# Air-operated wafer butterfly valve, DN80 PN16

## Who needs it and why
Builders and operators of water, heating and process plant need to open and shut an 80 mm line from the control room, and to know that it has happened. They want one ready-assembled unit: a butterfly valve with an air actuator, electrical air control and position signals.

## Goals
- Shuts off water up to 110 °C at 16 bar; the shell is tested at 24 bar.
- Turns a valve needing 40 N m after standing shut, on 6 bar air. Supply may reach 8 bar.
- Shuts when current fails. On loss of air it may stay where it is.
- Control signal 24 V DC, at most 5 W. Can be worked by hand without current.
- Separate dry contacts for open and shut, 230 V, 4 A, and a position display readable from a distance.
- Each end position adjustable by 4° either way.
- 10,000 full cycles.

## Must fit
- PN16 flanges, eight M16 bolts on 160 mm; pipe bore about 80 mm; 46 mm face to face (EN 558 series 20).
- Drive, air control and signalling exchangeable for other makes: ISO 5211 F05 (50 mm circle, 14 mm square), NAMUR (32 x 24 mm), VDI/VDE 3845 (80 x 30 mm, 20 mm shaft).
- Air G1/4; cables M20 x 1.5.

## Limits
- Nothing beyond the flange's edge, 100 mm either side of the pipe's axis; at most 200 mm along the pipe.
- At most 6.5 kg, so that one person can fit it.
- Plant rooms that are hosed down: electrical parts IP65.

## Business
- 5,000 a year. Mid-priced: cost matters, but a leak costs more.
- We machine, assemble and test. Regional suppliers offer forging, fabrication, sheet metal, sintering, extrusion, plastics and rubber moulding, all usual castings, springs, gears, printing, heat treatment and coating.

# The design

## What 16 bar and 40 N m ask

- **Thrust on the shut disc:** 1.6 MPa × π/4 × 77.4² = 7.5 kN, carried by the stem's bearings.
- **Torque:** 40 N m at 6 bar. The air sets the worst case: at 8 bar a jammed disc sees all the actuator can give.
- **Current failure:** air may do the closing, since loss of air need not move the valve.

## Sealing within 46 mm

A centric disc on a through stem fits the short body. A seal ring on the disc would be cut by the stem, unless the disc were offset, and the flanges would need their own gaskets. One rubber lining does all three jobs:

- The 78.8 mm disc enters a 77.4 mm seat, 0.7 mm of squeeze a side.
- Flats in the seat press 0.9 mm onto the disc's hub ends, where the stem passes.
- The seat stands 1 mm proud at each face, and the flanges press it flush.

The open disc swings into the pipes. At the metal faces it is 2 × √(39.4² − 23²) = 64 mm wide, clear of an 80 mm bore.

The stem is 12.65 mm, in a 20 mm hub that swells to 23 mm round a 6 mm cross pin. A thicker stem would need a thicker hub in the flow. Two 20 mm bronze bearings see 7,500 / (2 × 20 × 12.7) = 15 MPa. Line pressure pushes the stem out with 1.6 × π/4 × 12.65² = 201 N; a collar on the stem, a washer and a circlip in the neck hold it even with the actuator off.

The stem goes in from above, so its head alone can be thicker: 14 mm, with an 11 mm square in a sleeve that makes it up to 14 mm. An 8.9 mm square is all that 12.65 mm would yield. At 40 N m its shear would be 40,000 / (0.208 × 8.9³) = 273 MPa, about half of the shear yield at 35 HRC, but ISO 5211 rates a 9 mm square at only 32 N m. Were it to shear, the box could report shut over a disc still open to hot water. The larger square, 10.9 mm with its play, sees 40,000 / (0.208 × 10.9³) = 148 MPa. ISO 5211 rates it at 63 N m; at 8 bar the actuator gives 67 N m before friction and about 58 N m after it. That friction is an estimate, so the torque at 8 bar must be measured before release; above 63 N m the air needs a regulator. At 58 N m the disc pin sees 58,000 / (12.65 × π/4 × 6²) = 162 MPa in shear, but annealed 316 yields at about 120: it needs stronger bar.

## Getting the torque from 6 bar

With a 13.5 mm pinion radius, two pistons and about 13% friction, each piston needs 40,000 / (0.87 × 2 × 13.5 × 0.6) = 2,840 mm², a 60 mm bore. I take 63 mm: 2 × 1,870 N × 13.5 mm = 50 N m before friction, and 67 N m at 8 bar. A quarter turn takes 21.2 mm of stroke.

| Choice | Alternative, sized | Why it loses |
|---|---|---|
| Two pistons, air both ways | Spring return | If the springs must also give 40 N m, air needs twice the area to beat them: 89 mm bore. The valve may stay put on loss of air, so that bulk and the springs buy nothing |
| Two opposed racks | One piston of 89 mm | Same torque, but 50 N m / 13.5 mm = 3.7 kN sideways on the pinion; two racks cancel |
| Stop screws on a pinion cam | Screws in the end caps | They stop only the outward stroke; the shut end stays fixed |
| Piloted air valve | Coil moves the spool directly | About 27 N of seal friction over 6 mm is too much for a small coil |
| Air valve along the actuator | Standing out from its pad | Its 134 mm, from rear cover to coil nut, would reach 181 mm from the axis; the limit is 100 |

## Stopping the quarter turn

A sintered cam on the pinion meets one M6 screw at each end, 9.5 mm off the axis. At 8 bar the force is 67 / 0.0095 = 7.1 kN, or 353 MPa on the screw's 20.1 mm². Grade A4-80 yields at 600. A PTFE-lined steel bush beside the cam takes most of the side force.

## Air that shuts the valve when current fails

The 12 mm spool feeds either the middle chamber (open) or the ends (shut). A 3 W coil lifts a plunger by 1 mm off a 1.2 mm nozzle, against the spring that holds it shut on 0.9 N of air at 8 bar. Pilot air on a 24 mm piston then gives 271 N at 6 bar. Supply air behind the spool returns it with 68 N, helped by a spring. A brass screwdriver spindle lifts the same plunger by hand.

## Signals that agree with the disc

A shaft in the switch box engages the pinion's slot. Two splined cams, set in 9° steps, press one changeover switch each. The same shaft turns a printed half ball behind a mask with two windows, under a clear dome. Switches, terminal strip and wiring all stay in the base, so the cover lifts off without a wire on it.

## Pieces, materials and processes at 5,000 a year

| Pieces | Material | Process, and what it asks |
|---|---|---|
| Valve body, disc | 316 stainless | Investment cast, machined; stock on fitting faces, stem bores in line |
| Seat | EPDM | Transfer moulded; flash off the sealing band |
| Stem | 420 stainless | Turned, hardened, ground |
| Disc pin, box shaft | 316, 303 stainless | Turned from bar |
| Stem bearings, neck bushes | Bronze, PTFE | Turned |
| Actuator body | Aluminium 6063-T6 | Extruded with its air gallery, bored, anodised; one section |
| Caps, pistons, switch box | Aluminium A380 | Die cast; draft, cored hollows |
| Pinion | 42CrMo4 | Turned, hobbed, broached; run-out for the hob |
| Stop cam | Sintered steel | Pressed; one outline along the axis |
| Air valve body, spool | Aluminium 6061-T6 | Milled; turned |
| Pilot housing, rear cover | PA6-GF30 | Injection moulded |
| Switch cams, dome | PC | Injection moulded |
| Mask, indicator, pinion cap | ABS | Injection moulded |
| Bracket | DC01 steel | Stamped and bent; holes clear of bends |
| Gaskets | NBR | Die cut |

Coil and operator, microswitches, terminal strip, square sleeve, O-rings, guide rings, plain bushes, clips and screws are bought.

## Putting it together

1. Press bearings and neck bushes into the body, fold in the seat and enter the disc. Insert the stem, drive and peen the pin, then fit washer and circlip over the stem's collar.
2. Put cam, washer and upper seal on the pinion. Hold both pistons apart, feed the pinion up from below, then turn it to draw both racks home together. Fit clip, caps and stop screws.
3. Bolt the actuator to the shut valve over the square sleeve, then add the air valve.
4. Wire the switches on the bench and fit them in the box. Close it, bolt it to its bracket and mount both.
5. Set the stops first, then, with the box's cover off, the cams.

## Check against the brief

| Target | Verdict |
|---|---|
| 16 bar shut-off, 24 bar shell, 110 °C | To be tested |
| 40 N m at 6 bar | To be tested: about 44 estimated when greased; dry friction could use up the margin, and then the bore must grow |
| 8 bar supply | To be tested once the disc pin is stronger. The rack teeth's root stress is estimated at about A380's fatigue limit, so widen them or work out their life first |
| Shuts without current | Met while air is present and the hand spindle is turned back |
| 24 V DC, 5 W | Met: 3 W |
| Hand working | Met, with air on |
| Contacts 230 V, 4 A; display | Met: 250 V, 5 A; two windows under the dome |
| Ends adjustable by 4° | Met: 5°. Each rack's end stands 2.6 mm from the other piston, and 5° past shut uses 2.4 |
| 10,000 cycles | To be tested: the stem at its pin hole is estimated at 10,000 to 50,000 with full pressure and torque together. The low end has no margin, so the stem must be thicker or of stronger steel |
| Interfaces | Sizes met: 46 mm body; 50 mm circle, 14 mm sleeve; 32 x 24 mm; 80 x 30 mm, 20 mm shaft; G1/4; M20 x 1.5. Whether the 11 mm square's 63 N m is enough stays open |
| 200 mm along, 100 mm either side | Met: 178 mm; 76 mm at most |
| 6.5 kg | Met: 5.7 kg |
| IP65 | To be tested |
| Mid price | Not costed |

Two open points and a trade-off:
- **Jammed disc.** At 8 bar the actuator can dent the disc's rim; about 51 N m on one point is estimated to be enough. It needs a regulator set to 6 bar, or a rim thicker than 4 mm.
- **Stem bearings.** Their edges may start to yield near 16 bar. Work out the edge pressure, then relieve the bores or choose a harder bronze.
- **Seat change.** A head of the disc pin must be drilled off and a new pin fitted.

design.py (build123d, millimetres) builds the pieces and their assembly, and ends with product, the parts list, where each made piece names the folder of its shop programs. Its other words: bodies: what moves as one, the first standing still; joins: how the copies of a body hold; joints: a tree, each at 0 in the pose drawn; holds_by: the pair that keeps a setting, or hand, or load; flexible: thin and springy; stops: copies that meet at the end of a range; couples: gears, screws, belts and cables; followers: pushed along until they touch; springs: their two ends; order: each copy with the way it comes from, and how far; show: about six seconds of the product at work; stands: false if it is held, hung or bolted down; mounted: what a wall, door or bench holds; yearly: how many are made in a year; spec: the ratings, loads, sizes and flows of such a product; turn: leaves its place by turning; harnesses: wires and cables with their ends, holds and runs, cut to length. Part 1 of 3:

FILE: design.py
"""Wafer butterfly valve DN80 PN16 with a double-acting rack-and-pinion actuator, a 5/2 solenoid valve and a switch box."""
from math import acos, cos, pi, radians, sin, sqrt, tan

from build123d import *


# Threads (major diameter: pitch, tap drill), seals and fits
G18, G14 = 9.73, 13.16
THREADS = {3: (0.5, 2.5), 4: (0.7, 3.3), 5: (0.8, 4.2), 6: (1, 5), G18: (0.907, 8.8), G14: (1.337, 11.8), 20: (1.5, 18.5)}
RUN_OUT, CENTRE_DEPTH = 2.5, 2  # pitches of drilled hole under a thread; depth of a centre hole
CORD, GLAND, GLAND_W = 1.5, 2.5, 2  # small O-rings: cord, bore less groove root, groove width
BAND_T, BAND_W = 1.5, 4  # split guide rings
LEAD_IN, EASY_GLAND = 0.6, 2.7  # chamfer where an O-ring enters; lighter gland of the rings that the pilot air moves
GASKET_T, REBATE, BOX_GASKET_T, BOX_REBATE = 1.5, 1.2, 2, 1.55
PLAY, SLIP, GUIDED = 0.05, 0.1, 0.3  # off a shaft that runs, a square that slips in, a land beside a guide ring
TIGHT, DRIVEN, CRUSH = 0.1, 0.05, 0.15  # interference of PTFE and rubber, of bronze, and of a crush rib or ball in plastics
M4_WASHER, M5_WASHER, M6_WASHER, M14_WASHER = (4.3, 9, 0.8), (5.3, 10, 1), (6.4, 12, 1.6), (15, 24, 2.5)
F05_CIRCLE, F05_SPIGOT, F05_SQUARE = 50, 35, 14  # ISO 5211 F05


def corners(x, y):
    return [(x, y), (-x, y), (-x, -y), (x, -y)]


F05_HOLES = corners(F05_CIRCLE / sqrt(8), F05_CIRCLE / sqrt(8))

# Valve, from the pipe's axis
RING_W, SEAT_PROUD = 46, 1  # EN 558 series 20 over the metal; PN16 flanges press the seat's beads flush
RING_D, LAND_D, LAND_W, SEAT_D, SEAT_BORE, SEAT_BAND = 116, 90, 34, 104, 77.4, 8
NECK_TOP, BOSS_END, FLANGE_D, FLANGE_T, FLANGE_HOLE, SPIGOT_H = 142, 89, 74, 9, 7, 2.5
LOOP_SIDE = [(45, 22), (72.5, 57)]  # the loops clear M16 bolts on a circle of 160
LOOPS = [LOOP_SIDE + [(35, 89), (12, 88), (12, 52)], [(y, -z) for y, z in LOOP_SIDE + [(33, 92), (13, 80), (13, 52)]]]
DISC_D, DISC_RIM, HUB_D, COLLAR_D, HUB_END, HUB_SQUEEZE = 78.8, 4, 20, 23, 37.4, 0.9
PIN_D, PIN_SHANK, PIN_HEAD, PIN_L, PIN_Z = 6, 6.025, 6.8, COLLAR_D + 2.5, 21
STEM_BORE, STEM_FOOT, STEM_TOP, STEM_SQUARE, SQUARE_L = 12.7, -66, NECK_TOP + 16, 11, 13.4
NECK_BORE, STEM_BEARING_L, BORE_FLOOR = 16, 20, -68  # bronze bearings carry the thrust on the shut disc
BUSH_D, BUSH_L, BUSH_BORE, STEM_GLAND_W = 17.5, 15, 12.8, 4  # the bores close by the interference when pressed in
RETAINER_D, RETAINER_Z = 25, NECK_TOP - 4.8  # a circlip and a washer keep stem and packing from blowing out
STEM_HEAD, STEM_COLLAR = 14, (18, RETAINER_Z + 0.4, RETAINER_Z + 1.3)  # thicker above the packing, for the square; collar: diameter, start, end
NECK_GROOVE, NECK_CLIP_T = (26.2, NECK_TOP - 0.6, 1.3), 1.2  # DIN 472 25
BUSH_TOPS = [RETAINER_Z - BUSH_L - STEM_GLAND_W, RETAINER_Z]
PACKING_DEPTH = NECK_TOP - BUSH_TOPS[0] + BUSH_L

# Actuator, from the middle of its base
BODY_L, BODY_H, SIDE_Y, PAD_Y, BORE_D, BORE_Z = 124, 88, 36, 47, 63, 43
PROFILE = [(33, 0), (33, 24), (SIDE_Y, 30), (SIDE_Y, 56), (33, 62), (33, 72), (SIDE_Y, 76), (SIDE_Y, 80), (25, 82.5), (25, BODY_H),
           (-25, BODY_H), (-25, 82.5), (-SIDE_Y, 80), (-SIDE_Y, 52), (-PAD_Y, 49), (-PAD_Y, 3), (-33, 3), (-29, 0)]
PROFILE_R = 1.5
CAP_SCREWS, CAP_THREAD, CAP_FLANGE, CAP_H, CAP_WALL = corners(26, 31), 15.5, 6, 21, 3.5
GALLERY, GALLERY_D = (-29.5, -21), 4  # from the bore's axis
NAMUR_Z, NAMUR_X = 26, 12
NAMUR_HOLES, NAMUR_PORTS = corners(NAMUR_X, 16), [(-NAMUR_X, 0), (NAMUR_X, 0)]  # NAMUR pad
AIRWAYS, AIRWAY_D = [((-NAMUR_X, 2.5), 22), ((NAMUR_X, -2.7), 17)], 3  # to the middle chamber and the gallery
TOP_X, TOP_Y = 40, 15  # VDI/VDE 3845, 80 x 30
M5_DEPTH, M6_DEPTH, PORT_DEPTH = 9.5, 11, 9
STOP_X, STOP_Z, STOP_FACE, STOP_L, STOP_THREAD, STOP_SEAL = 9.5, 71, 11.5, 35, 26, (8.6, 1.25)  # the narrow seat presses the ring into the thread
STOP_HOLES = [(STOP_X, 0), (-STOP_X, 0)]
CAM_Z, CAM_T, CAM_R, CAM_CORNER, CAM_SEAT, CAM_SQUARE, WASHER_T, WASHER_D = 66, 9, 17.2, 9, 20.5, 16.5, 1, (16.2, 26)
POCKET_Z, JOURNAL_D = CAM_Z + CAM_T + WASHER_T + GUIDED, 16
JOURNAL_SEAT, JOURNAL_L = 18, 8  # ISO 3547 bush, which takes the stop screw's side force
MODULE, TEETH, BACKLASH, FACE_W, TRAVEL = 1.5, 18, 0.1, 30, 90
PITCH_R, RACK_PITCH = MODULE * TEETH / 2, MODULE * pi
STROKE = PITCH_R * radians(TRAVEL)
PINION_FOOT, PINION_TOP, PINION_NECK, COLLAR_TOP = 3, BODY_H + 20, 23, 13  # the shaft stands 20 high, VDI/VDE 3845
SLOT, FLATS, FLATS_L, TOP_THREAD = 4, 12, 10, 12  # slot 4 x 4 in line with the disc, and M6: VDI/VDE 3845
SOCKET_L, SOCKET_PILOT = 15, (14.2, 18)
PINION_GROOVES = [(F05_SPIGOT - GLAND, 4.5, GLAND_W), (F05_SPIGOT - 2 * BAND_T, 7.5, BAND_W),
                  (JOURNAL_D - GLAND, POCKET_Z + JOURNAL_L + 1.2, GLAND_W), (12, BODY_H + WASHER_T, 1.35)]  # root, start, width
HEAD_X, HEAD_L, RACK_L, RACK_FACE_L, RACK_BACK, CROWN = 28, 11.5, 53.4, 38, 28.5, 5  # piston, valve shut, with room for 5 degrees more
PISTON_HUB, HUB_FLOOR, WEB_PITCH, WEB_T = 44, 4, 14, 3  # hub and webs lead the crown's load into the rack
RACK_FILLET, EDGE_RIB, EDGE_RIB_T = 2, 26, 5.5  # ribs back the ends of the rack's teeth
PISTON_GROOVES = [(59, 1.6, 3.2), (BORE_D - 2 * BAND_T, 6.3, BAND_W)]
RACK_GAPS = [-HEAD_X - (k + 0.5) * RACK_PITCH for k in range(-2, 6)]
GUIDE_X, GUIDE_L, GUIDE_SEAT, PEGS, PEG_D = -41, 20, 24, (-5, 5), 3
BASE_FACE, TOP_FACE = Plane((0, 0, 0), (1, 0, 0), (0, 0, -1)), Plane.XY.offset(BODY_H)
PAD_FACE, STOP_SIDE = Plane((0, -PAD_Y, NAMUR_Z), (1, 0, 0), (0, -1, 0)), Plane((0, -SIDE_Y, STOP_Z), (1, 0, 0), (0, -1, 0))
END_FACES = [Plane((s * BODY_L / 2, 0, BORE_Z), (0, s, 0), (s, 0, 0)) for s in (1, -1)]

# Solenoid valve, from the middle of its body
BLOCK_L, BLOCK_W, BLOCK_H, BLOCK_R, REAR_T, PILOT_L = 68, 29, 40, 1, 5, 24
MOUNT_HOLES, MOUNT_SINK, COVER_SCREWS, COVER_THREAD = NAMUR_HOLES[1::2], (10, 6), [(9.5, 15), (-9.5, -15)], 7
SPOOL_Z, SPOOL_BORE, SPOOL_STROKE, SPOOL_NECK = 4, 12, 6, 8.5
CHAMBER_D, CHAMBER_PITCH, RAMP, RAMP_L = 13.8, 11, 14, 4  # five chambers with ramps of 14 degrees, too shallow for a ring to leave its groove
CHAMBERS_X = [k * CHAMBER_PITCH for k in range(-2, 3)]
PORTS_X, WAYS_X, OUTLETS_X, WAY_D, SUPPLY_DEPTH = (-24, 0, 24), CHAMBERS_X[::2], CHAMBERS_X[1::2], 5.5, 12.5  # G1/4 ports R, P and S
FACE_SEAL, FEED_Z, FEED_D, RISER_D, FEED_SEAL, BALL_D = (20, 1.6), 16.7, 2.8, 3.3, (5, 0.8), 2
SPOOL_ENDS, SPOOL_NOSE, SPRING_POCKET = (SPOOL_STROKE - BLOCK_L / 2, BLOCK_L / 2), 8, (6.5, 13)
SEAL_PAIR, END_SEAL, SPOOL_GLAND_W, SPOOL_LAND = 7, 29.3, 1.6, 3.2  # two rings an outlet: one shuts before the other opens
SPOOL_SEALS = [SPOOL_STROKE / 2 + x for x in (-END_SEAL, *[x + s * SEAL_PAIR / 2 for x in OUTLETS_X for s in (-1, 1)], END_SEAL)]
RETURN_D, RETURN_X, REAR_GROOVE, REAR_ROOM = 3, -1, (11, 16, 1.55), 0.5  # supply air behind the spool helps the spring
SPOOL_GROOVES = [(SPOOL_BORE - EASY_GLAND, x - SPOOL_GLAND_W / 2, SPOOL_GLAND_W) for x in SPOOL_SEALS]
SPOOL_NECKS = [(SPOOL_NECK, a + SPOOL_LAND / 2, b - a - SPOOL_LAND) for a, b in zip(SPOOL_SEALS, SPOOL_SEALS[1:])]
SPOOL_SPRING = {"wire": 0.8, "outer": 6.2, "active_coils": 12, "free_length": 26.5, "fitted_length": SPRING_POCKET[1] + SPOOL_STROKE + REAR_ROOM}
PILOT_Z, PILOT_BORE, PILOT_T, PILOT_GRIP, VENT = 2, 24, 5, 10, (2, BLOCK_H, 1)
CROSS_X, CHAMBER_X, NOZZLE_X, OPERATOR_SEAT, OPERATOR_THREAD, PLUNGER_ROOM = 12.8, 14.6, 16.2, 18, 12, 8
PILOT_DEPTH, PILOT_GROOVE = PILOT_T + SPOOL_STROKE, (PILOT_BORE - EASY_GLAND, 1.3, GLAND_W)
PILOT_OUTLINE = [(PILOT_BORE - 0.4, 0), (PILOT_BORE - 0.4, PILOT_T - 0.5), (4, PILOT_T - 0.5), (4, PILOT_T)]  # the pip lets air under it
PILOT_WAYS = {"feed": (Pos(0, FEED_Z) * Rot(180, 0, 0), 2, CROSS_X), "cross": (Pos(0, BLOCK_H / 2, CROSS_X) * Rot(-90, 0, 0), BALL_D - CRUSH, 17),
              "nozzle": (Pos(0, SPOOL_Z, NOZZLE_X), 1.2, NOZZLE_X - CROSS_X),
              "piston": (Pos(3, SPOOL_Z, PILOT_DEPTH) * Rot(180, 0, 0), 1.5, CHAMBER_X - PILOT_DEPTH)}  # place, diameter, depth
BALL_AT = Pos(0, BLOCK_H / 2 - 1.3, CROSS_X)
COIL_L, COIL_W, COIL_DROP, TUBE_D, TUBE_THREAD_L, PLUG_H, LIFT = 29, 22, 19, 9, 4.8, 29, 1
OVERRIDE_Y, OVERRIDE_TURN, OVERRIDE_FACE, OVERRIDE_HEAD, OVERRIDE_TIP, OVERRIDE_SLOT = -3, 90, 1.4, 4, 4.5, (1, 1.2)
OVERRIDE_SHANK, OVERRIDE_GLAND, OVERRIDE_D, OVERRIDE_L, OVERRIDE_SHOULDER, OVERRIDE_COLLAR = 2.5, 4, 4.6, 17, 7, 5.4
OVERRIDE_X, KEEPER_D, KEEPER_L = NOZZLE_X + LIFT - OVERRIDE_SHANK / 2, 2, 12
OVERRIDE_AT = Pos(OVERRIDE_Y, BLOCK_H / 2, OVERRIDE_X) * Rot(-90, 0, 0)
KEEPER_AT = Pos(OVERRIDE_Y - OVERRIDE_FACE - KEEPER_D / 2, BLOCK_H / 2 - OVERRIDE_HEAD + KEEPER_D / 2, PILOT_L)
BLOCK_ENDS = [Plane((s * BLOCK_L / 2, 0, 0), (0, s, 0), (s, 0, 0)) for s in (1, -1)]
BLOCK_FRONT, BLOCK_BACK = Plane.XZ.offset(BLOCK_W / 2), Plane((0, BLOCK_W / 2, 0), (-1, 0, 0), (0, 1, 0))
BLOCK_UNDER = BASE_FACE.offset(BLOCK_H / 2)
END_SCREWS = [COVER_SCREWS, [(-u, v) for u, v in COVER_SCREWS]]

# Bracket, from the actuator's top
SHEET, BEND_R, BRACKET_H, BRACKET_X, BRACKET_W, LEG_L = 2, 2, 30, 30, 54, 25
FOOT_H, FOOT_END, BOLT_Y, BOLT_ROWS, NOTCH, SHAFT_HOLE = 24, 55, 18, (19, 11), (11, 6), 20
FOOT_SLOT = (2, 5.5)  # takes up the bends' scatter, so that the box centres on the pinion

# Switch box, from the middle of its pedestal
SEAM_Z, RIM_H, WALL, DRAFT, SUMP_Z, FLOOR_Z = 32, 5.5, 3, 2, 2, 11
BOX_ENDS, BOX_CORNER_Y, BOX_Y = (-61, 41), 35, 44
EARS = [(x, y) for x in (-62, 40) for y in (-BOX_CORNER_Y, BOX_CORNER_Y)]
EAR_D, EAR_T, EAR_THREAD, LID_H, TURRET_D, TURRET_H = 10.5, 6, 11.5, 8, 72, 17
ENTRY_D, ENTRY_THREAD = 20, 14  # M20 x 1.5 to EN 60423, tapped through
ENTRY_X, ENTRY_Y, ENTRY_Z, ENTRY_CORE = -47, 43, 16, [(16.4, -13.5), (17.8, 0)]
PLUG_D, PLUG_FLANGE, PLUG_THREAD = 24, 2.2, 9
ENTRIES = [Plane((ENTRY_X, s * ENTRY_Y, ENTRY_Z), (-s, 0, 0), (0, s, 0)) for s in (-1, 1)]
LOCK_WASHER, CAPTIVE_WASHER, CAPTIVE_RECESS = (5.3, 10, 0.6), (4.95, 7, 0.5), (7.6, 3)  # on the cover screws
SHAFT_D, SHAFT_SHOULDER, SHAFT_TOP, TANG_L = 10, 56.5, 70.5, 6
BLADE_D, BLADE_T, BLADE_EDGE, BLADE_WEDGE = 8, 3, 1, 30  # the shaft's top, which finds and turns the indicator
SHAFT_FOOT = PINION_TOP - SLOT + 0.8 - BODY_H - BRACKET_H
BEARING_D, BEARING_L, BEARING_Z = 14, 16, (2, 40)
SPLINE, TRIP_T, TRIP_R, TRIP_LIFT, TRIP_Z, LOBE_R, ROLLER_R = (0.3, 40), 3, 9.5, 1.8, (19.1, 30.5), 4, 2.5
SPLINE_D, SPLINE_LAND, SPLINE_LEAD = SPLINE[0] * (SPLINE[1] + 2), 11.2, 1.2  # the land centres a cam while it is set
TRIP_HUB = (15.8, 2.5)  # the hubs meet before a cam leaves its switch
LOBE_X, TRIP_STEP = TRIP_R + TRIP_LIFT - LOBE_R, 360 / SPLINE[1]
TRIP_SHORT = 1.5 * TRIP_STEP  # each lobe ends so far short of its switch, which trips 5 degrees before the end
PRESSED = LOBE_X * cos(radians(TRIP_SHORT)) + sqrt((LOBE_R + ROLLER_R)**2 - (LOBE_X * sin(radians(TRIP_SHORT)))**2) - TRIP_R - ROLLER_R
CLIP_Z = [BEARING_Z[0] - 1.3, TRIP_Z[0] - 1, TRIP_Z[1] + TRIP_T]
SHAFT_GROOVES = [(SHAFT_D - GLAND, z + 7, GLAND_W) for z in BEARING_Z] + [(8, z - PLAY * (z < TRIP_Z[0]), 1.05) for z in CLIP_Z]
CAM_SPRING = {"wire": 0.9, "outer": 17.8, "active_coils": 2, "free_length": 16, "fitted_length": TRIP_Z[1] - TRIP_Z[0] - TRIP_T}
POST_Z, POST_THREAD, SWITCH_X, SWITCH_T, SWITCH_TABS = 16, 5.3, 20.5, 10.3, {"NC": -5, "NO": 0, "COM": 5}
SWITCH_Z = [POST_Z + SWITCH_T / 2, POST_Z + 1.5 * SWITCH_T]
SWITCH_HOLES = [(5.15, -11.1), (-5.15, 11.1)]
SWITCH_POSTS = [(SWITCH_X + x, y) for x, y in SWITCH_HOLES]
STRIP_X, STRIP_Z, STRIP_PITCH, STRIP_H, STRIP_FLANGE, STRIP_SPAN = -30, 20, 6, 11.5, 3.5, 57  # fixed beyond its end poles
STRIP_POSTS = [(STRIP_X, s * STRIP_SPAN / 2) for s in (-1, 1)]
STRIP_W, POLES, POLE_Z = 12, 8, 5  # each pole has a screw for the loom and one for the site's wire
EARTH, EARTH_Z, EARTH_THREAD, WAVE_T = (-49, 0), 15.5, 8, 0.5
DOME_R, DOME_FLANGE, DOME_FLANGE_D, DOME_SCREWS, DOME_THREAD, DOME_SEAL = 26, 3, 70, corners(26, 26), 6.2, (58, 1.2)
MASK_R, INDICATOR_R, INDICATOR_LIFT, INDICATOR_SKIRT, SHELL, MASK_KEY = 23.5, 21.5, 1, 2, 1.5, (5, 3, 2)
FUNNEL, FUNNEL_TWIST = 32, 40  # two skewed ramps turn the indicator onto the blade from either end position

# Switch loom, in the switch box
WIRE, SWITCH_AMPS = "AWG20", 5  # stranded, 300 V, for the switches' full rating
LEADS = [("shut COM", "black", 30, 18), ("shut NO", "blue", 26, 22), ("shut NC", "red", 22, 28),
         ("open COM", "brown", 29, 33), ("open NO", "white", 25, 39), ("open NC", "orange", 21, 46)]  # poles 1 to 6: net, colour, free length at the tab and at the pole
EYE_D, EYE_Y, TURN_Y = 1.3, 16.5, 28  # solder eye of a switch's tab, and where its wire turns to the clip
SLEEVE_BORE, SLEEVE_T = [(2.8, -2.5), (2.8, 2), (1.8, 3.5), (1.8, 6.5)], 0.3  # shrunk over tab, joint and wire, from the eye
LOOM_D, LOOM_Y, LOOM_Z, TIE_X = 5, 31, STRIP_Z + POLE_Z, 6  # the six wires in their clip, level with the poles, tied at each side
LANE_X, ARCH_Y, ARCH_STEP = STRIP_X + 16, 12, 1.8  # between ferrules and cams, the far wires arch over the near ones
STRAP_T, STRAP_W, STRAP_REACH = 0.8, 6.5, 7  # P-clip, and from its screw to its loop
LOOM_POST = Pos(0, LOOM_Y - STRAP_REACH, LOOM_Z - LOOM_D / 2 - STRAP_T)
WIRING_POSTS, WIRING_POST_D = [*[Pos(x, y, STRIP_Z) for x, y in STRIP_POSTS], LOOM_POST], 6.5

# Heights over the floor
PIPE_Z = 92
ACTUATOR_Z = PIPE_Z + NECK_TOP
BOX_Z = ACTUATOR_Z + BODY_H + BRACKET_H

UP, DOWN = (Align.CENTER, Align.CENTER, Align.MIN), (Align.CENTER, Align.CENTER, Align.MAX)
CUT, KEEP = Mode.SUBTRACT, Mode.INTERSECT


# Features
def on(plane, points, lift=0):
    """Places on a face."""
    return [plane.location * Pos(u, v, lift) for u, v in points]


def bore(d, depth):
    Cylinder(d / 2, depth, align=DOWN, mode=CUT)


def drilled(d, depth):
    add(turned([(0.1, -depth - 0.3 * d), (d, -depth), (d, 0)]), mode=CUT)


def tapped(d, depth):
    pitch, core = THREADS[d]
    bore(d, depth)
    bore(core, depth + RUN_OUT * pitch)


def boss(d, height, draft=DRAFT, mode=Mode.ADD):
    Cone(d / 2, d / 2 - height * tan(radians(draft)), height, align=UP, mode=mode)


def cored(d, depth, draft=3):
    Cone(d / 2 - depth * tan(radians(draft)), d / 2, depth, align=DOWN, mode=CUT)


def lead_in(d):
    cored(d + 2 * LEAD_IN, 2 * LEAD_IN, 30)


def centre_hole(z):
    with Locations((0, 0, z)):
        Cone(0, CENTRE_DEPTH * tan(radians(30)), CENTRE_DEPTH, align=DOWN, mode=CUT)


def ring(inner, outer, length):
    with BuildPart() as p:
        Cylinder(outer / 2, length, align=UP)
        Hole(inner / 2)
    return p.part


def turned(outline, grooves=()):
    """A round piece along Z from (diameter, z) points, less grooves (root, start, width)."""
    with BuildPart() as p:
        with BuildSketch(Plane.XZ):
            Polygon((0, outline[0][1]), *[(d / 2, z) for d, z in outline], (0, outline[-1][1]), align=None)
            for root, z, width in grooves:
                with Locations((root / 2, z)):
                    Rectangle(root, width, align=Align.MIN, mode=CUT)
        revolve(axis=Axis.Z)
    return p.part


def flats(across, z, length, count=2):
    with Locations((0, 0, z)), PolarLocations(across / 2, count):
        Box(10, 30, length, align=(Align.MIN, Align.CENTER, Align.MIN), mode=CUT)


def rounded(points, radius):
    with BuildSketch() as s:
        Polygon(*points, align=None)
        fillet(s.vertices(), radius)
    return s.sketch


def quarter_cam(r, face, corner):
    """A disc with two stop faces, a quarter turn apart."""
    with BuildSketch() as s:
        with Locations((-face, -face)):
            RectangleRounded(4 * r, 4 * r, corner, align=Align.MIN)
        Circle(r, mode=KEEP)
    return s.sketch


def gear(module, teeth, backlash, grow=0):
    """Involute outline, 20 degrees, with a tooth on +X; grow moves tips and roots outward."""
    pitch_r = module * teeth / 2
    base, root, tip = pitch_r * cos(radians(20)), pitch_r - 1.25 * module + grow, pitch_r + module + grow
    start = base if base > root + SLIP else root
    involute = lambda r: tan(acos(min(base / r, 1))) - acos(min(base / r, 1))

    def point(r, tooth, side):
        a = 2 * pi * tooth / teeth + side * ((pi * module / 2 - backlash) / (2 * pitch_r) + involute(pitch_r) - involute(r))
        return r * cos(a), r * sin(a)

    with BuildSketch() as s:
        with BuildLine():
            for k in range(teeth):
                for side in (-1, 1):
                    if start > root:
                        Line(point(root, k, side), point(start, k, side))
                    ThreePointArc([point(r, k, side) for r in (start, pitch_r, tip)])
                RadiusArc(point(tip, k, 1), point(tip, k, -1), tip)
                RadiusArc(point(root, k + 1, -1), point(root, k, 1), root)
        make_face()
    return s.sketch


# Valve
def bolt_loop(points):
    with BuildPart() as p:
        with BuildLine(Plane.YZ) as path:
            FilletPolyline(*points, radius=12)
        with BuildSketch(Plane(path.line @ 0, (1, 0, 0), path.line % 0)):
            RectangleRounded(6, 5.5, 2)
        sweep(path=path.line)
    return p.part


def valve_blank(stock):
    with BuildPart() as p:
        with BuildSketch(Plane.XZ):
            RectangleRounded(25, 48, 3)
        extrude(amount=RING_D, both=True)
        Cylinder(RING_D / 2 + 2.5, RING_W, rotation=(0, 90, 0), mode=KEEP)
        Cylinder(RING_D / 2, RING_W + 2 * stock, rotation=(0, 90, 0))
        chamfer([p.edges().sort_by(Axis.X)[k] for k in (0, -1)], 0.8 + stock)
        Cylinder(RING_D / 2 + 1.5, 4, rotation=(0, 90, 0))  # rib between the loops
        with BuildSketch(Plane.XY.offset(-BOSS_END)) as neck:
            Rectangle(25, 20)
            fillet(neck.vertices(), 2)
            Circle(12)
            RectangleRounded(4, 28, 1.5)
        extrude(amount=BOSS_END + NECK_TOP)
        for z, height, size in ((94, 26, (27, 22)), (50, 10, (32, 25))):  # marking pad and foot of the neck
            with BuildSketch(Plane.XY.offset(z)):
                RectangleRounded(*size, 1.5)
            extrude(amount=height)
        with PolarLocations(0, 2):
            add([bolt_loop(points) for points in LOOPS])
        top, spigot = NECK_TOP + stock, F05_SPIGOT - SLIP + 2 * stock
        add(turned([(FLANGE_D - 2, NECK_TOP - FLANGE_T), (FLANGE_D, NECK_TOP - FLANGE_T + 1), (FLANGE_D, top), (spigot, top), (spigot, top + SPIGOT_H)]))
        Cylinder(LAND_D / 2 - stock, RING_D, rotation=(0, 90, 0), mode=CUT)
        with Locations(Plane.YZ, Plane.ZY), Locations((0, 0, LAND_W / 2 + stock)):
            Cylinder(SEAT_D / 2 - stock, RING_W, align=UP, mode=CUT)
    return p.part


def make_valve_body():
    with BuildPart() as p:
        add(valve_blank(0))
        with Locations((0, 0, BORE_FLOOR)):
            Cylinder(NECK_BORE / 2, 2 * NECK_TOP, align=UP, mode=CUT)
        with Locations((0, 0, NECK_TOP + SPIGOT_H)):
            bore(BUSH_D, PACKING_DEPTH + SPIGOT_H)
            bore(RETAINER_D, NECK_TOP + SPIGOT_H - RETAINER_Z)
        with Locations((0, 0, RETAINER_Z)):
            lead_in(BUSH_D)
        with Locations((0, 0, NECK_GROOVE[1])):
            Cylinder(NECK_GROOVE[0] / 2, NECK_GROOVE[2], align=UP, mode=CUT)
        with Locations(on(Plane.XY, F05_HOLES, NECK_TOP)):
            bore(FLANGE_HOLE, FLANGE_T)
    return p.part


def make_seat():
    face = RING_W / 2 + SEAT_PROUD
    half = [(SEAT_BAND / 2, SEAT_BORE), (face - 1.5, 81), (face, 84), (face, 94), (face - 0.6, 95), (face - 0.6, SEAT_D), (LAND_W / 2, SEAT_D), (LAND_W / 2, LAND_D + TIGHT)]
    with BuildPart() as p:
        with BuildSketch():
            Polygon(*[(x, d / 2) for x, d in half], *[(-x, d / 2) for x, d in half[::-1]], align=None)
        revolve(axis=Axis.X)
        with Locations(Plane.XY, BASE_FACE), Locations((0, 0, HUB_END - HUB_SQUEEZE)):  # flats that seal on the hubs
            Cylinder(13.5, 5, align=UP)
        Cylinder(6, SEAT_D, mode=CUT)  # grips the stem
    return p.part


def disc_blank(stock):
    r, edge = DISC_D / 2 + stock, DISC_RIM / 2
    with BuildPart() as p:
        with BuildSketch():
            with BuildLine():
                side = Polyline((4, 0), (3, 33), (edge, 35.5), (edge, sqrt(r**2 - edge**2)))
                mirror(side, Plane.YZ)
                ThreePointArc(side @ 1, (0, r), (-edge, (side @ 1).Y))  # spherical rim
                Line(side @ 0, -(side @ 0))
            make_face()
        revolve(axis=Axis.X)
        collar, pin_boss = 3 - HUB_END, PIN_Z - 7  # the upper collar runs on down round the pin
        add(turned([(COLLAR_D, -r), (COLLAR_D, collar), (HUB_D, collar + 2), (HUB_D, pin_boss - 6), (COLLAR_D, pin_boss), (COLLAR_D, r)]))
        Box(RING_D, RING_D, 2 * (HUB_END + stock), mode=KEEP)
    return p.part


def make_disc():
    with BuildPart() as p:
        add(disc_blank(0))
        Hole(STEM_BORE / 2)
        with Locations(on(Plane.YZ, [(0, PIN_Z)])):
            Hole(PIN_D / 2)
    return p.part


def make_stem():
    with BuildPart() as p:
        d, (collar, low, high) = STEM_BORE - PLAY, STEM_COLLAR
        add(turned([(d - 2, STEM_FOOT), (d, STEM_FOOT + 1), (d, low - 0.3), (d + 0.6, low), (collar, low), (collar, high),
                    (STEM_HEAD, high), (STEM_HEAD, STEM_TOP - 1), (STEM_HEAD - 2, STEM_TOP)]))
        flats(STEM_SQUARE - SLIP, STEM_TOP - SQUARE_L, SQUARE_L, 4)
        with Locations(on(Plane.YZ, [(0, PIN_Z)])):
            Hole(PIN_D / 2)
    return p.part


def make_disc_pin():
    """Driven through hub and stem, then peened at both ends."""
    end = [(PIN_SHANK, COLLAR_D / 2), (PIN_HEAD, COLLAR_D / 2), (PIN_HEAD, PIN_L / 2 - 0.6), (PIN_D - 1, PIN_L / 2)]
    return turned([(d, -z) for d, z in end[::-1]] + end)


def pressed_bush(d, length):
    with BuildPart() as p:
        Cylinder(d / 2, length, align=UP)
        chamfer(p.edges().sort_by(Axis.Z)[-1], LEAD_IN / 2)
        Hole(BUSH_BORE / 2)
    return p.part


def make_stem_bearing():
    return pressed_bush(NECK_BORE + DRIVEN, STEM_BEARING_L)


def make_stem_bush():
    return pressed_bush(BUSH_D + TIGHT, BUSH_L)


# Actuator
def make_actuator_body():
    with BuildPart() as p:
        with BuildSketch(Plane.YZ):
            add(rounded(PROFILE, PROFILE_R))
            with Locations((0, BORE_Z)):
                Circle(BORE_D / 2, mode=CUT)
                with Locations(GALLERY):
                    Circle(GALLERY_D / 2, mode=CUT)
        extrude(amount=BODY_L / 2, both=True)
        for end in END_FACES:
            with Locations(end):
                lead_in(BORE_D)
                with Locations(CAP_SCREWS):
                    tapped(6, CAP_THREAD)
        with Locations(BASE_FACE):  # ISO 5211 F05; the pinion's lower bore is the centring recess
            bore(F05_SPIGOT, POCKET_Z)
            bore(JOURNAL_D, BODY_H)
            bore(JOURNAL_SEAT, POCKET_Z + JOURNAL_L)
            lead_in(F05_SPIGOT)
            with Locations((0, 0, -POCKET_Z - JOURNAL_L)):
                lead_in(JOURNAL_D)
            with Locations(F05_HOLES):
                tapped(6, M6_DEPTH)
        with Locations(on(TOP_FACE, corners(TOP_X, TOP_Y)) + on(PAD_FACE, NAMUR_HOLES)):
            tapped(5, M5_DEPTH)
        with Locations(on(PAD_FACE, NAMUR_PORTS)):
            tapped(G18, PORT_DEPTH)
        for place, depth in AIRWAYS:
            with Locations(on(PAD_FACE, [place])):
                add(turned([(0.1, -depth - 0.55), (AIRWAY_D, -depth), (AIRWAY_D, 0)]), mode=CUT)
        with Locations(on(STOP_SIDE, STOP_HOLES)):
            bore(6, STOP_THREAD)
            bore(*STOP_SEAL)
    return p.part


def keyhole(d, width):
    """Outline round the bore and the air gallery."""
    way = Vector(GALLERY)
    with BuildSketch() as s:
        Circle(d / 2)
        SlotCenterPoint(way / 2, way, width)
    return s.sketch


def make_right_cap():
    with BuildPart() as dome:
        boss(67.5, CAP_H, 9)
        fillet(dome.edges().sort_by(Axis.Z)[-1], 2.5)
    with BuildPart() as hollow:
        boss(BORE_D - 2.5, CAP_H - CAP_WALL, 9)
        fillet(hollow.edges().sort_by(Axis.Z)[-1], 1.5)
    with BuildPart() as p:
        extrude(rounded([(y, min(z, BODY_H - 1) - BORE_Z) for y, z in PROFILE], PROFILE_R), CAP_FLANGE, taper=DRAFT)
        fillet(p.edges().group_by(Axis.Z)[-1], 1)
        with BuildSketch():  # raised plate between the screws
            Rectangle(62, 74)
            with Locations(CAP_SCREWS):
                Circle(6.5, mode=CUT)
        extrude(amount=CAP_FLANGE + 1.5, taper=DRAFT)
        add(dome.part)
        add(hollow.part, mode=CUT)
        extrude(keyhole(BORE_D + 6.6, GALLERY_D + 6.6), REBATE, mode=CUT)
        with BuildSketch():  # air channel from the gallery
            SlotCenterPoint(Vector(GALLERY) / 2, GALLERY, GALLERY_D)
        extrude(amount=3, taper=6, mode=CUT)
        with Locations(CAP_SCREWS):
            boss(7.4, CAP_FLANGE, 3, CUT)
    return p.part


def make_left_cap():
    return make_right_cap().mirror(Plane.YZ)


def make_cap_gasket():
    with BuildPart() as p:
        extrude(keyhole(BORE_D + 6.2, GALLERY_D + 6.2), GASKET_T)
        extrude(keyhole(BORE_D, GALLERY_D), GASKET_T, mode=CUT)
    return p.part


def piston_casting():
    face, back, rib, edge = MODULE + 1 - PITCH_R, -18.5, -RACK_BACK - 1, FACE_W / 2 + 0.5
    half = [(rib, 3.3), (back, 3.3), (back, edge - EDGE_RIB_T), (-EDGE_RIB, edge - EDGE_RIB_T), (-EDGE_RIB, edge), (face, edge)]
    with BuildPart() as p:
        with Locations(Plane.YZ):
            boss(BORE_D + 1.2, HEAD_L, 1.5)
        with Locations(Plane.YZ.offset(HEAD_L)):
            cored(53, HEAD_L - CROWN, 4)
        with Locations(Plane.YZ):  # stiffening hub, by which the lathe holds it
            boss(PISTON_HUB, 2 * HEAD_L, 1.2)
        with BuildSketch(Plane.ZY.offset(-2 * HEAD_L)) as pockets:  # they leave two webs, between the rack's ribs
            Circle(PISTON_HUB / 2 - 4)
            with GridLocations(WEB_PITCH, 0, 2, 1):
                Rectangle(WEB_T, PISTON_HUB, mode=CUT)
            fillet(pockets.vertices(), 2.5)
        extrude(amount=2 * HEAD_L - HUB_FLOOR, taper=2.2, mode=CUT)
        with BuildSketch(Plane((0, 0, 0), (0, 1, 0), (-1, 0, 0))) as rack:  # an E in section
            Polygon(*[(y, -z) for y, z in half], *half[::-1], align=None)
            fillet(rack.vertices().filter_by(lambda v: abs(v.X - back) > 0.01), 1.2)
            fillet(rack.vertices().filter_by(lambda v: abs(v.X - back) < 0.01), RACK_FILLET + 0.2)
        extrude(amount=RACK_L, taper=0.7)
        crown = p.faces().filter_by_position(Axis.X, -0.01, 0.01).sort_by(SortBy.AREA)[-1]
        fillet(crown.inner_wires()[0].edges(), RACK_FILLET)
        fillet(p.edges().filter_by_position(Axis.X, HUB_FLOOR - 0.01, CROWN + 0.01), 1.5)
    return p.part


def make_piston():
    slope = tan(radians(20))
    gap = [(RACK_PITCH / 4 + BACKLASH / 2 + h * slope, h - PITCH_R) for h in (-1.25 * MODULE, MODULE)]
    with BuildPart() as p:
        add(piston_casting())
        with Locations(Plane.YZ):
            add(turned([(BORE_D - GUIDED, -RACK_L), (BORE_D - GUIDED, RACK_L)], PISTON_GROOVES), mode=KEEP)
        with Locations((-RACK_L, MODULE - PITCH_R)):
            Box(RACK_FACE_L, 5, BORE_D, align=(Align.MIN, Align.MIN, Align.CENTER), mode=CUT)
        with Locations((-RACK_L, -RACK_BACK)):
            Box(GUIDE_SEAT, 5, BORE_D, align=(Align.MIN, Align.MAX, Align.CENTER), mode=CUT)
        with BuildSketch(), Locations([(x, 0) for x in RACK_GAPS]):
            Polygon(*gap, *[(-x, y) for x, y in gap[::-1]], align=None)
        extrude(amount=FACE_W, both=True, mode=CUT)
        with Locations(on(Plane.XZ, [(GUIDE_X + x, 0) for x in PEGS], RACK_BACK)):
            bore(PEG_D, PEG_D + 0.5)
    return p.part


def make_guide_pad():
    with BuildPart() as p:
        Box(GUIDE_L, 10, 5, align=UP)
        with Locations((0, 0, -RACK_BACK)):
            Cylinder(BORE_D / 2 - PLAY, GUIDE_L, rotation=(0, 90, 0), mode=KEEP)
        with Locations([(x, 0) for x in PEGS]):
            Cylinder((PEG_D - 2 * SLIP) / 2, PEG_D - 0.2, align=DOWN)
    return p.part


def pinion_outline():
    collar, tip, journal, teeth_top = F05_SPIGOT - GUIDED, 2 * (PITCH_R + MODULE), JOURNAL_D - GUIDED, BORE_Z + FACE_W / 2
    return [(collar, PINION_FOOT), (collar, COLLAR_TOP - 1), (collar - 2, COLLAR_TOP), (tip, COLLAR_TOP), (tip, teeth_top), (PINION_NECK, teeth_top),
            (PINION_NECK, CAM_Z), (CAM_SEAT - SLIP, CAM_Z), (CAM_SEAT - SLIP, CAM_Z + CAM_T), (JOURNAL_D - PLAY, CAM_Z + CAM_T),
            (JOURNAL_D - PLAY, POCKET_Z + JOURNAL_L), (journal, POCKET_Z + JOURNAL_L + LEAD_IN), (journal, PINION_TOP - 0.5), (journal - 1, PINION_TOP)]


HOB_RELIEF = (PINION_NECK, COLLAR_TOP, BORE_Z - FACE_W / 2 - COLLAR_TOP)


def make_pinion():
    with BuildPart() as p:
        add(turned(pinion_outline(), PINION_GROOVES + [(PINION_NECK, COLLAR_TOP, CAM_Z - COLLAR_TOP)]))
        with BuildSketch(Plane.XY.offset(BORE_Z)):
            add(gear(MODULE, TEETH, BACKLASH))
        extrude(amount=FACE_W / 2, both=True)
        flats(CAM_SQUARE - SLIP, CAM_Z, CAM_T, 4)
        flats(FLATS, PINION_TOP - FLATS_L, FLATS_L)
        with Locations((0, 0, PINION_TOP)):
            Box(SLOT, JOURNAL_D, SLOT, align=DOWN, mode=CUT)
            tapped(6, TOP_THREAD)
        with Locations(BASE_FACE.offset(-PINION_FOOT)):  # ISO 5211 square of 14
            bore(*SOCKET_PILOT)
            Box(F05_SQUARE, F05_SQUARE, SOCKET_L, align=DOWN, mode=CUT)
    return p.part


def make_stop_cam():
    with BuildPart() as p:
        extrude(quarter_cam(CAM_R, STOP_FACE, CAM_CORNER), CAM_T)
        with BuildSketch():
            Rectangle(CAM_SQUARE, CAM_SQUARE)
            Circle(CAM_SEAT / 2, mode=KEEP)
        extrude(amount=CAM_T, mode=CUT)
    return p.part


def make_thrust_washer():
    return ring(*WASHER_D, WASHER_T)


def double_d(d, across):
    with BuildSketch() as s:
        Circle(d / 2)
        Rectangle(d, across, mode=KEEP)
    return s.sketch


def make_pinion_cap():
    """From the shoulder of the pinion's flats."""
    top, skirt, rib = FLATS_L - 0.5, 9, 0.8
    reach = (JOURNAL_D - GUIDED) / 2 + rib - CRUSH
    with BuildPart() as p:
        with Locations((0, 0, -skirt)):
            boss(40, skirt + top, 1)
            fillet(p.edges().sort_by(Axis.Z)[-1], 2)
            boss(36, skirt + top - 2, 1, CUT)
        boss(JOURNAL_D + 3, top - 1, -1)
        with BuildSketch(BASE_FACE.offset(-top)):
            add(double_d(JOURNAL_D, FLATS + GUIDED))
            with Locations(corners(2.5, FLATS / 2 + rib - CRUSH) + corners(reach * cos(pi / 8), reach * sin(pi / 8))):  # crush ribs
                Circle(rib, mode=CUT)
        extrude(amount=top, taper=-0.5, mode=CUT)
    return p.part


# Solenoid valve
def make_solenoid_body():
    with BuildPart() as p:
        with BuildSketch(Plane.YZ):
            RectangleRounded(BLOCK_W, BLOCK_H, BLOCK_R)
            with Locations((0, SPOOL_Z)):
                Circle(SPOOL_BORE / 2, mode=CUT)
        extrude(amount=BLOCK_L / 2, both=True)
        with Locations([(x, 0, SPOOL_Z) for x in CHAMBERS_X]), Locations(Plane.YZ, Plane.ZY):
            cored(CHAMBER_D, RAMP_L, RAMP)
        with Locations(on(BLOCK_ENDS[0], [(0, SPOOL_Z)])):
            lead_in(SPOOL_BORE)
        with Locations(on(BLOCK_BACK, NAMUR_PORTS)):  # NAMUR valve face
            bore(*FACE_SEAL)
        with Locations(on(BLOCK_BACK, [(x, SPOOL_Z) for x in OUTLETS_X])):
            bore(WAY_D, BLOCK_W / 2)
        with Locations(on(BLOCK_FRONT, MOUNT_HOLES)):
            bore(5.5, BLOCK_W)
            bore(*MOUNT_SINK)
        with Locations(on(BLOCK_UNDER, [(x, 0) for x in PORTS_X])):
            tapped(G14, SUPPLY_DEPTH)
        with Locations(on(BLOCK_UNDER, [(x, 0) for x in WAYS_X])):
            bore(WAY_D, BLOCK_H / 2 + SPOOL_Z)
        with Locations(BLOCK_UNDER):  # P runs on to the pilot's feed
            bore(RISER_D, BLOCK_H / 2 + FEED_Z + 1.5)
        with Locations(on(BLOCK_ENDS[0], [(0, FEED_Z)])):
            bore(FEED_D, BLOCK_L / 2)
            bore(*FEED_SEAL)
        for end, screws in zip(BLOCK_ENDS, END_SCREWS):
            with Locations(on(end, screws)):
                tapped(3, COVER_THREAD)
    return p.part


def spool_outline():
    (rear, front), d = SPOOL_ENDS, SPOOL_BORE - GUIDED
    return [(d, rear), (d, front), (SPOOL_NOSE, front), (SPOOL_NOSE, front + SPOOL_STROKE - 0.5), (SPOOL_NOSE - 1, front + SPOOL_STROKE)]


def make_spool():
    with BuildPart() as p:
        add(turned(spool_outline(), SPOOL_GROOVES + SPOOL_NECKS))
        with Locations(BASE_FACE.offset(-SPOOL_ENDS[0])):
            bore(*SPRING_POCKET)
            bore(RETURN_D, RETURN_X + RETURN_D / 2 - SPOOL_ENDS[0])
        with Locations(on(Plane.YZ, [(0, RETURN_X)])):
            Hole(RETURN_D / 3)
        centre_hole(SPOOL_ENDS[1] + SPOOL_STROKE)
    return p.part


def coil_spring(wire, outer, fitted_length, **_):
    return ring(outer - 2 * wire, outer, fitted_length)


def make_spool_spring():
    return coil_spring(**SPOOL_SPRING)


def make_pilot_piston():
    return turned(PILOT_OUTLINE, [PILOT_GROOVE])


def make_rear_cover():
    with BuildPart() as p:
        with BuildSketch():
            RectangleRounded(BLOCK_W, BLOCK_H, BLOCK_R)
        extrude(amount=REAR_T, taper=1)
        fillet(p.edges().group_by(Axis.Z)[-1], 0.6)
        with Locations((0, SPOOL_Z)):  # groove for the seal, round the spring's seat
            add(ring(*REAR_GROOVE), mode=CUT)
            Cylinder(SPOOL_BORE / 2, REAR_ROOM, align=UP, mode=CUT)
        with Locations(on(Plane.XY, END_SCREWS[1], REAR_T)):
            Hole(1.7)
            bore(6.2, 2)
    return p.part


def override_outline(play=0, seal=0):
    """With play and room for the seal, its bore."""
    shoulder = OVERRIDE_SHOULDER + seal
    steps = [(OVERRIDE_SHANK, OVERRIDE_L + 2 * play, shoulder), (OVERRIDE_GLAND, shoulder, OVERRIDE_COLLAR + LEAD_IN), (OVERRIDE_D, OVERRIDE_COLLAR, 0)]
    return [(d + play, -z) for d, *depths in steps for z in depths]


OVERRIDE_BORE = override_outline(SLIP, 1.4)


def pilot_moulding():
    with BuildPart() as p:
        with BuildSketch():
            RectangleRounded(BLOCK_W, BLOCK_H, BLOCK_R)
        extrude(amount=PILOT_L, taper=0.6)
        u, v = BLOCK_W / 2 - 2.2, BLOCK_H / 2 - 2.2
        with BuildSketch():  # cored out from both ends
            add(rounded([(u, -v), (u, -6), (7, -10.4), (0, -12.2), (-4.6, -11.5), (-4.6, -v)], 1))
        extrude(amount=PILOT_L - 2.5, taper=0.6, mode=CUT)
        extrude(rounded([(-u, v), (-u, 10.5), (-3.3, v)], 1), PILOT_DEPTH, taper=0.6, mode=CUT)
        with BuildSketch(Plane.XY.offset(PILOT_DEPTH)):
            add(rounded([(0.3 - u, v - 0.3), (0.3 - u, 11.2), (-8, 14.5), (-8, v - 0.3)], 1))
        extrude(amount=PILOT_L - 2.5 - PILOT_DEPTH, taper=0.6, mode=CUT)
        with Locations((4.5, 16.5)):
            boss(2.6, PILOT_DEPTH, 0.6, CUT)
        with Locations((-10.8, -9.6)):
            boss(3.6, PILOT_GRIP, 0.6, CUT)
        with BuildSketch(Plane.XY.offset(PILOT_L)):
            with Locations((0, SPOOL_Z)):
                Circle(11.8)
                RectangleRounded(12, 13.5, 2, align=Align.MAX)
                Circle(8.5, mode=CUT)
            with Locations((OVERRIDE_Y, SPOOL_Z)):
                Rectangle(10, BLOCK_H, align=(Align.CENTER, Align.MIN), mode=CUT)
            with Locations(COVER_SCREWS):
                Circle(4.5, mode=CUT)
        extrude(amount=PILOT_DEPTH + 2.5 - PILOT_L, taper=1, mode=CUT)
        with Locations((0, PILOT_Z)):  # cylinder, and its vent in the free underside
            boss(PILOT_BORE + PLAY, PILOT_DEPTH, 0.55, CUT)
            Box(*VENT, align=(Align.CENTER, Align.MAX, Align.MIN), mode=CUT)
        with Locations((0, SPOOL_Z, PILOT_L)):  # thread for the operator
            bore(OPERATOR_THREAD, PILOT_L - OPERATOR_SEAT)
        with Locations((0, SPOOL_Z, OPERATOR_SEAT)):
            cored(PLUNGER_ROOM, OPERATOR_SEAT - CHAMBER_X, 1)
        with Locations((0, SPOOL_Z, CHAMBER_X)):  # the nozzle that the plunger shuts
            boss(3.4, NOZZLE_X - CHAMBER_X, 20)
        with Locations(COVER_SCREWS):
            boss(3.6, PILOT_GRIP, 0.6, CUT)
        with Locations(on(Plane.XY, COVER_SCREWS, PILOT_L)):
            cored(6.3, PILOT_L - PILOT_GRIP, 0.6)
        for place, d, depth in PILOT_WAYS.values():
            with Locations(place):
                cored(d, depth, 0.55)
        with Locations(OVERRIDE_AT):
            add(turned(OVERRIDE_BORE), mode=CUT)
        with Locations(KEEPER_AT):  # for the pin that keeps the override in, and stops it
            bore(KEEPER_D - TIGHT, KEEPER_L)
    return p.part


def make_pilot_housing():
    with BuildPart() as p:
        add(pilot_moulding())
        with Locations(PILOT_WAYS["cross"][0]):  # the mouth is hot-staked over the ball
            with Locations((0, 0, -0.55)):
                add(ring(0.7 * BALL_D, BALL_D + 1, 0.3))
            bore(BALL_D + 1, 0.25)
    return p.part


def make_override():
    """A quarter turn clockwise with a screwdriver: the half-round tip lifts the operator's plunger."""
    with BuildPart() as p:
        add(turned(override_outline()))
        bore(2 * OVERRIDE_D, OVERRIDE_HEAD)
        extrude(quarter_cam(OVERRIDE_D / 2, OVERRIDE_FACE, OVERRIDE_FACE), -OVERRIDE_HEAD)
        Box(10, *OVERRIDE_SLOT, align=DOWN, mode=CUT)
        with Locations((0, 0, -OVERRIDE_L)):
            Box(5, 5, OVERRIDE_TIP, align=(Align.CENTER, Align.MAX, Align.MIN), mode=CUT)
    return p.part


# Bracket
def bent_strip(middle):
    """Sheet of the bracket's width along a middle line of (x, z) points."""
    with BuildPart() as p:
        with BuildSketch(Plane.XZ):
            with BuildLine():
                FilletPolyline(*middle, radius=BEND_R + SHEET / 2)
            trace(line_width=SHEET)
        extrude(amount=BRACKET_W / 2, both=True)
    return p.part

def make_bracket_bridge():
    x, top, end = BRACKET_X - SHEET / 2, BRACKET_H - SHEET / 2, BRACKET_H - LEG_L
    with BuildPart() as p:
        add(bent_strip([(-x, end), (-x, top), (x, top), (x, end)]))
        Hole(SHAFT_HOLE / 2)
        with Locations(F05_HOLES):
            Hole(3.3)
        with Locations(on(Plane.YZ, [(y, z) for y in (-BOLT_Y, BOLT_Y) for z in BOLT_ROWS])):
            Hole(2.75)
    return p.part


def make_bracket_foot():
    x, (half, tip) = BRACKET_X - 1.5 * SHEET, NOTCH
    with BuildPart() as p:
        add(bent_strip([(x, FOOT_H), (x, SHEET / 2), (FOOT_END, SHEET / 2)]))
        with BuildSketch(Plane.YZ) as notch:
            Polygon((0, tip), (half, FOOT_H), (-half, FOOT_H), align=None)
            fillet(notch.vertices().sort_by(Axis.Y)[0], SHEET)
        extrude(amount=BRACKET_X, mode=CUT)
        with BuildSketch(), Locations((TOP_X, -TOP_Y), (TOP_X, TOP_Y)):
            SlotCenterToCenter(*FOOT_SLOT)
        extrude(amount=SHEET, mode=CUT)
        with Locations(on(Plane.YZ, [(y, BOLT_ROWS[0]) for y in (-BOLT_Y, BOLT_Y)])):
            Hole(2.75)
    return p.part


# Switch box
def box_plan(inset):
    left, right = BOX_ENDS
    with BuildSketch() as s:
        with BuildLine():
            for side in (-1, 1):
                ThreePointArc((left, side * BOX_CORNER_Y), ((left + right) / 2, side * BOX_Y), (right, side * BOX_CORNER_Y))
            for x in BOX_ENDS:
                Line((x, -BOX_CORNER_Y), (x, BOX_CORNER_Y))
        make_face()
        fillet(s.vertices().group_by(Axis.X)[0], 10)
        fillet(s.vertices().group_by(Axis.X)[-1], 25)
        if inset:
            offset(amount=-inset)
    return s.sketch


def box_tub(wall):
    """The base's outside, or with a wall its room: deep at the cable entries, shallow under the switches."""
    sump, floor, step = SUMP_Z + wall, FLOOR_Z + wall, ENTRY_X + 11 - wall / 3
    with BuildPart() as p:
        with BuildSketch(BASE_FACE.offset(-SEAM_Z)):
            add(box_plan(2 + wall))
        extrude(amount=SEAM_Z, taper=DRAFT)
        with BuildSketch(Plane.XZ):
            add(rounded([(-90, sump), (step, sump), (step + 12, floor), (90, floor), (90, 60), (-90, 60)], 9))
        extrude(amount=BOX_Y, both=True, mode=KEEP)
        under = p.faces().filter_by(lambda f: f.normal_at().Z < -0.5).edges()
        fillet([e for e in under if under.count(e) == 1], 5.5 - wall)
    return p.part


def box_ear(x, y, height):
    """A screw boss with a web toward the box."""
    with BuildPart() as p:
        with Locations((x, y)):
            boss(EAR_D, height, 1.5)
        with BuildSketch():
            SlotCenterPoint((0.93 * x, 0.9 * y), (x, y), 5)
        extrude(amount=height - 1, taper=1.5)
    return p.part


def base_casting():
    seam = BASE_FACE.offset(-SEAM_Z)
    with BuildPart() as posts:  # for the terminal strip, on the slope of the floor, and the loom's clip
        with Locations(WIRING_POSTS), Locations(BASE_FACE):
            boss(WIRING_POST_D, SEAM_Z, -DRAFT)
        add(box_tub(WALL / 2), mode=KEEP)
    with BuildPart() as p:
        with BuildSketch(BASE_FACE.offset(-FLOOR_Z - 1)):  # pedestal
            RectangleRounded(43, 43, 4)
        extrude(amount=FLOOR_Z + 1, taper=DRAFT)
        with BuildSketch():
            RectangleRounded(37, 37, 4)
        extrude(amount=FLOOR_Z + 1, taper=3, mode=CUT)
        with Locations(on(BASE_FACE, F05_HOLES, -FLOOR_Z - 1)):
            boss(12.5, FLOOR_Z + 1)
        add(box_tub(0))
        with BuildSketch(seam):
            add(box_plan(0))
        extrude(amount=RIM_H, taper=DRAFT)
        with Locations(seam):
            add([box_ear(x, y, 22 if x < 0 else 16) for x, y in EARS])
        with BuildSketch(*ENTRIES) as entry:
            Polygon((-13, -13.5), (13, -13.5), (14, SEAM_Z - ENTRY_Z), (-14, SEAM_Z - ENTRY_Z), align=None)
            fillet(entry.vertices().group_by(Axis.Y)[0], 13)
        extrude(amount=-16)
        add(box_tub(WALL), mode=CUT)
        with BuildSketch(seam):
            add(box_plan(1.5))
        extrude(amount=BOX_REBATE, mode=CUT)
        with Locations((0, 0, FLOOR_Z + 1)):  # shaft boss, and posts for the switches
            boss(BEARING_D + 7, BEARING_Z[0] + BEARING_L - FLOOR_Z - 1)
            with Locations(BASE_FACE):
                boss(BEARING_D + 7, FLOOR_Z + 1 - BEARING_Z[0])
            with Locations(F05_HOLES):
                boss(9, WALL + 1)
            with Locations(SWITCH_POSTS):
                boss(7, POST_Z - FLOOR_Z - 1)
                with Locations(BASE_FACE):
                    boss(9.5, 4)
        add(posts.part)
        with Locations((*EARTH, SUMP_Z + 1)):
            boss(10, EARTH_Z - SUMP_Z - 1)
        with Locations((*EARTH, EARTH_Z)):
            cored(3.1, 6)
        with Locations((0, 0, BEARING_Z[0] + BEARING_L)):
            cored(BEARING_D - 0.6, BEARING_L, 2.4)
        with Locations(on(BASE_FACE, F05_HOLES)):
            cored(4.7, M6_DEPTH)
        with Locations(on(Plane.XY, EARS, SEAM_Z)):
            cored(4, EAR_THREAD)
        with Locations(ENTRIES):
            add(turned(ENTRY_CORE), mode=CUT)
    return p.part


BASE_THREADS = [(on(BASE_FACE, F05_HOLES), 6, M6_DEPTH - 1), (on(Plane.XY, EARS, SEAM_Z), 5, EAR_THREAD), ([e.location for e in ENTRIES], ENTRY_D, ENTRY_THREAD),
                (on(Plane.XY, SWITCH_POSTS, POST_Z) + WIRING_POSTS, 3, POST_THREAD), ([Pos(*EARTH, EARTH_Z)], 4, EARTH_THREAD)]


def make_box_base():
    with BuildPart() as p:
        add(base_casting())
        Hole(BEARING_D / 2)
        for places, d, depth in BASE_THREADS:
            with Locations(places):
                tapped(d, depth)
    return p.part


def cover_casting():
    """From the seam."""
    with BuildPart() as room:
        extrude(box_plan(2 + WALL), LID_H - 2.5, taper=4)
        fillet(room.edges().group_by(Axis.Z)[-1], 1)
        boss(TURRET_D - 4.5, TURRET_H - WALL, 3)
        with Locations(BASE_FACE.offset(-TURRET_H)):  # shaft boss
            boss(BEARING_D + 7, SEAM_Z + TURRET_H - BEARING_Z[1], mode=CUT)
        fillet(room.edges().group_by(Axis.Z)[-1], 1.5)
    with BuildPart() as p:
        extrude(box_plan(0), LID_H, taper=3)
        fillet(p.edges().group_by(Axis.Z)[-1], 3)
        add([box_ear(x, y, EAR_T) for x, y in EARS])
        boss(TURRET_D + 1, TURRET_H)
        with Locations(DOME_SCREWS):
            boss(10, TURRET_H)
        add(room.part, mode=CUT)
        with Locations((0, 0, TURRET_H)):
            boss(BEARING_D + 7, BEARING_Z[1] + BEARING_L - SEAM_Z - TURRET_H)
        with Locations((0, 0, BEARING_Z[1] - SEAM_Z)):
            boss(BEARING_D - 0.6, BEARING_L, 2.4, CUT)
        with Locations((0, 0, TURRET_H - DOME_SEAL[1])):
            add(ring(DOME_SEAL[0] - 0.5, DOME_SEAL[0] + 2 * CORD + 0.5, WALL), mode=CUT)
        with Locations(EARS):
            boss(6.2, EAR_T, 3.5, CUT)
            boss(*CAPTIVE_RECESS, 3.5, CUT)
            with Locations((0, 0, LID_H)):
                cored(EAR_D + 0.5, LID_H - EAR_T)
        with Locations(on(Plane.XY, DOME_SCREWS, TURRET_H)):
            cored(3.1, 6)
    return p.part


def make_box_cover():
    with BuildPart() as p:
        add(cover_casting())
        Hole(BEARING_D / 2)
        with Locations(on(Plane.XY, DOME_SCREWS, TURRET_H)):
            tapped(4, DOME_THREAD)
    return p.part
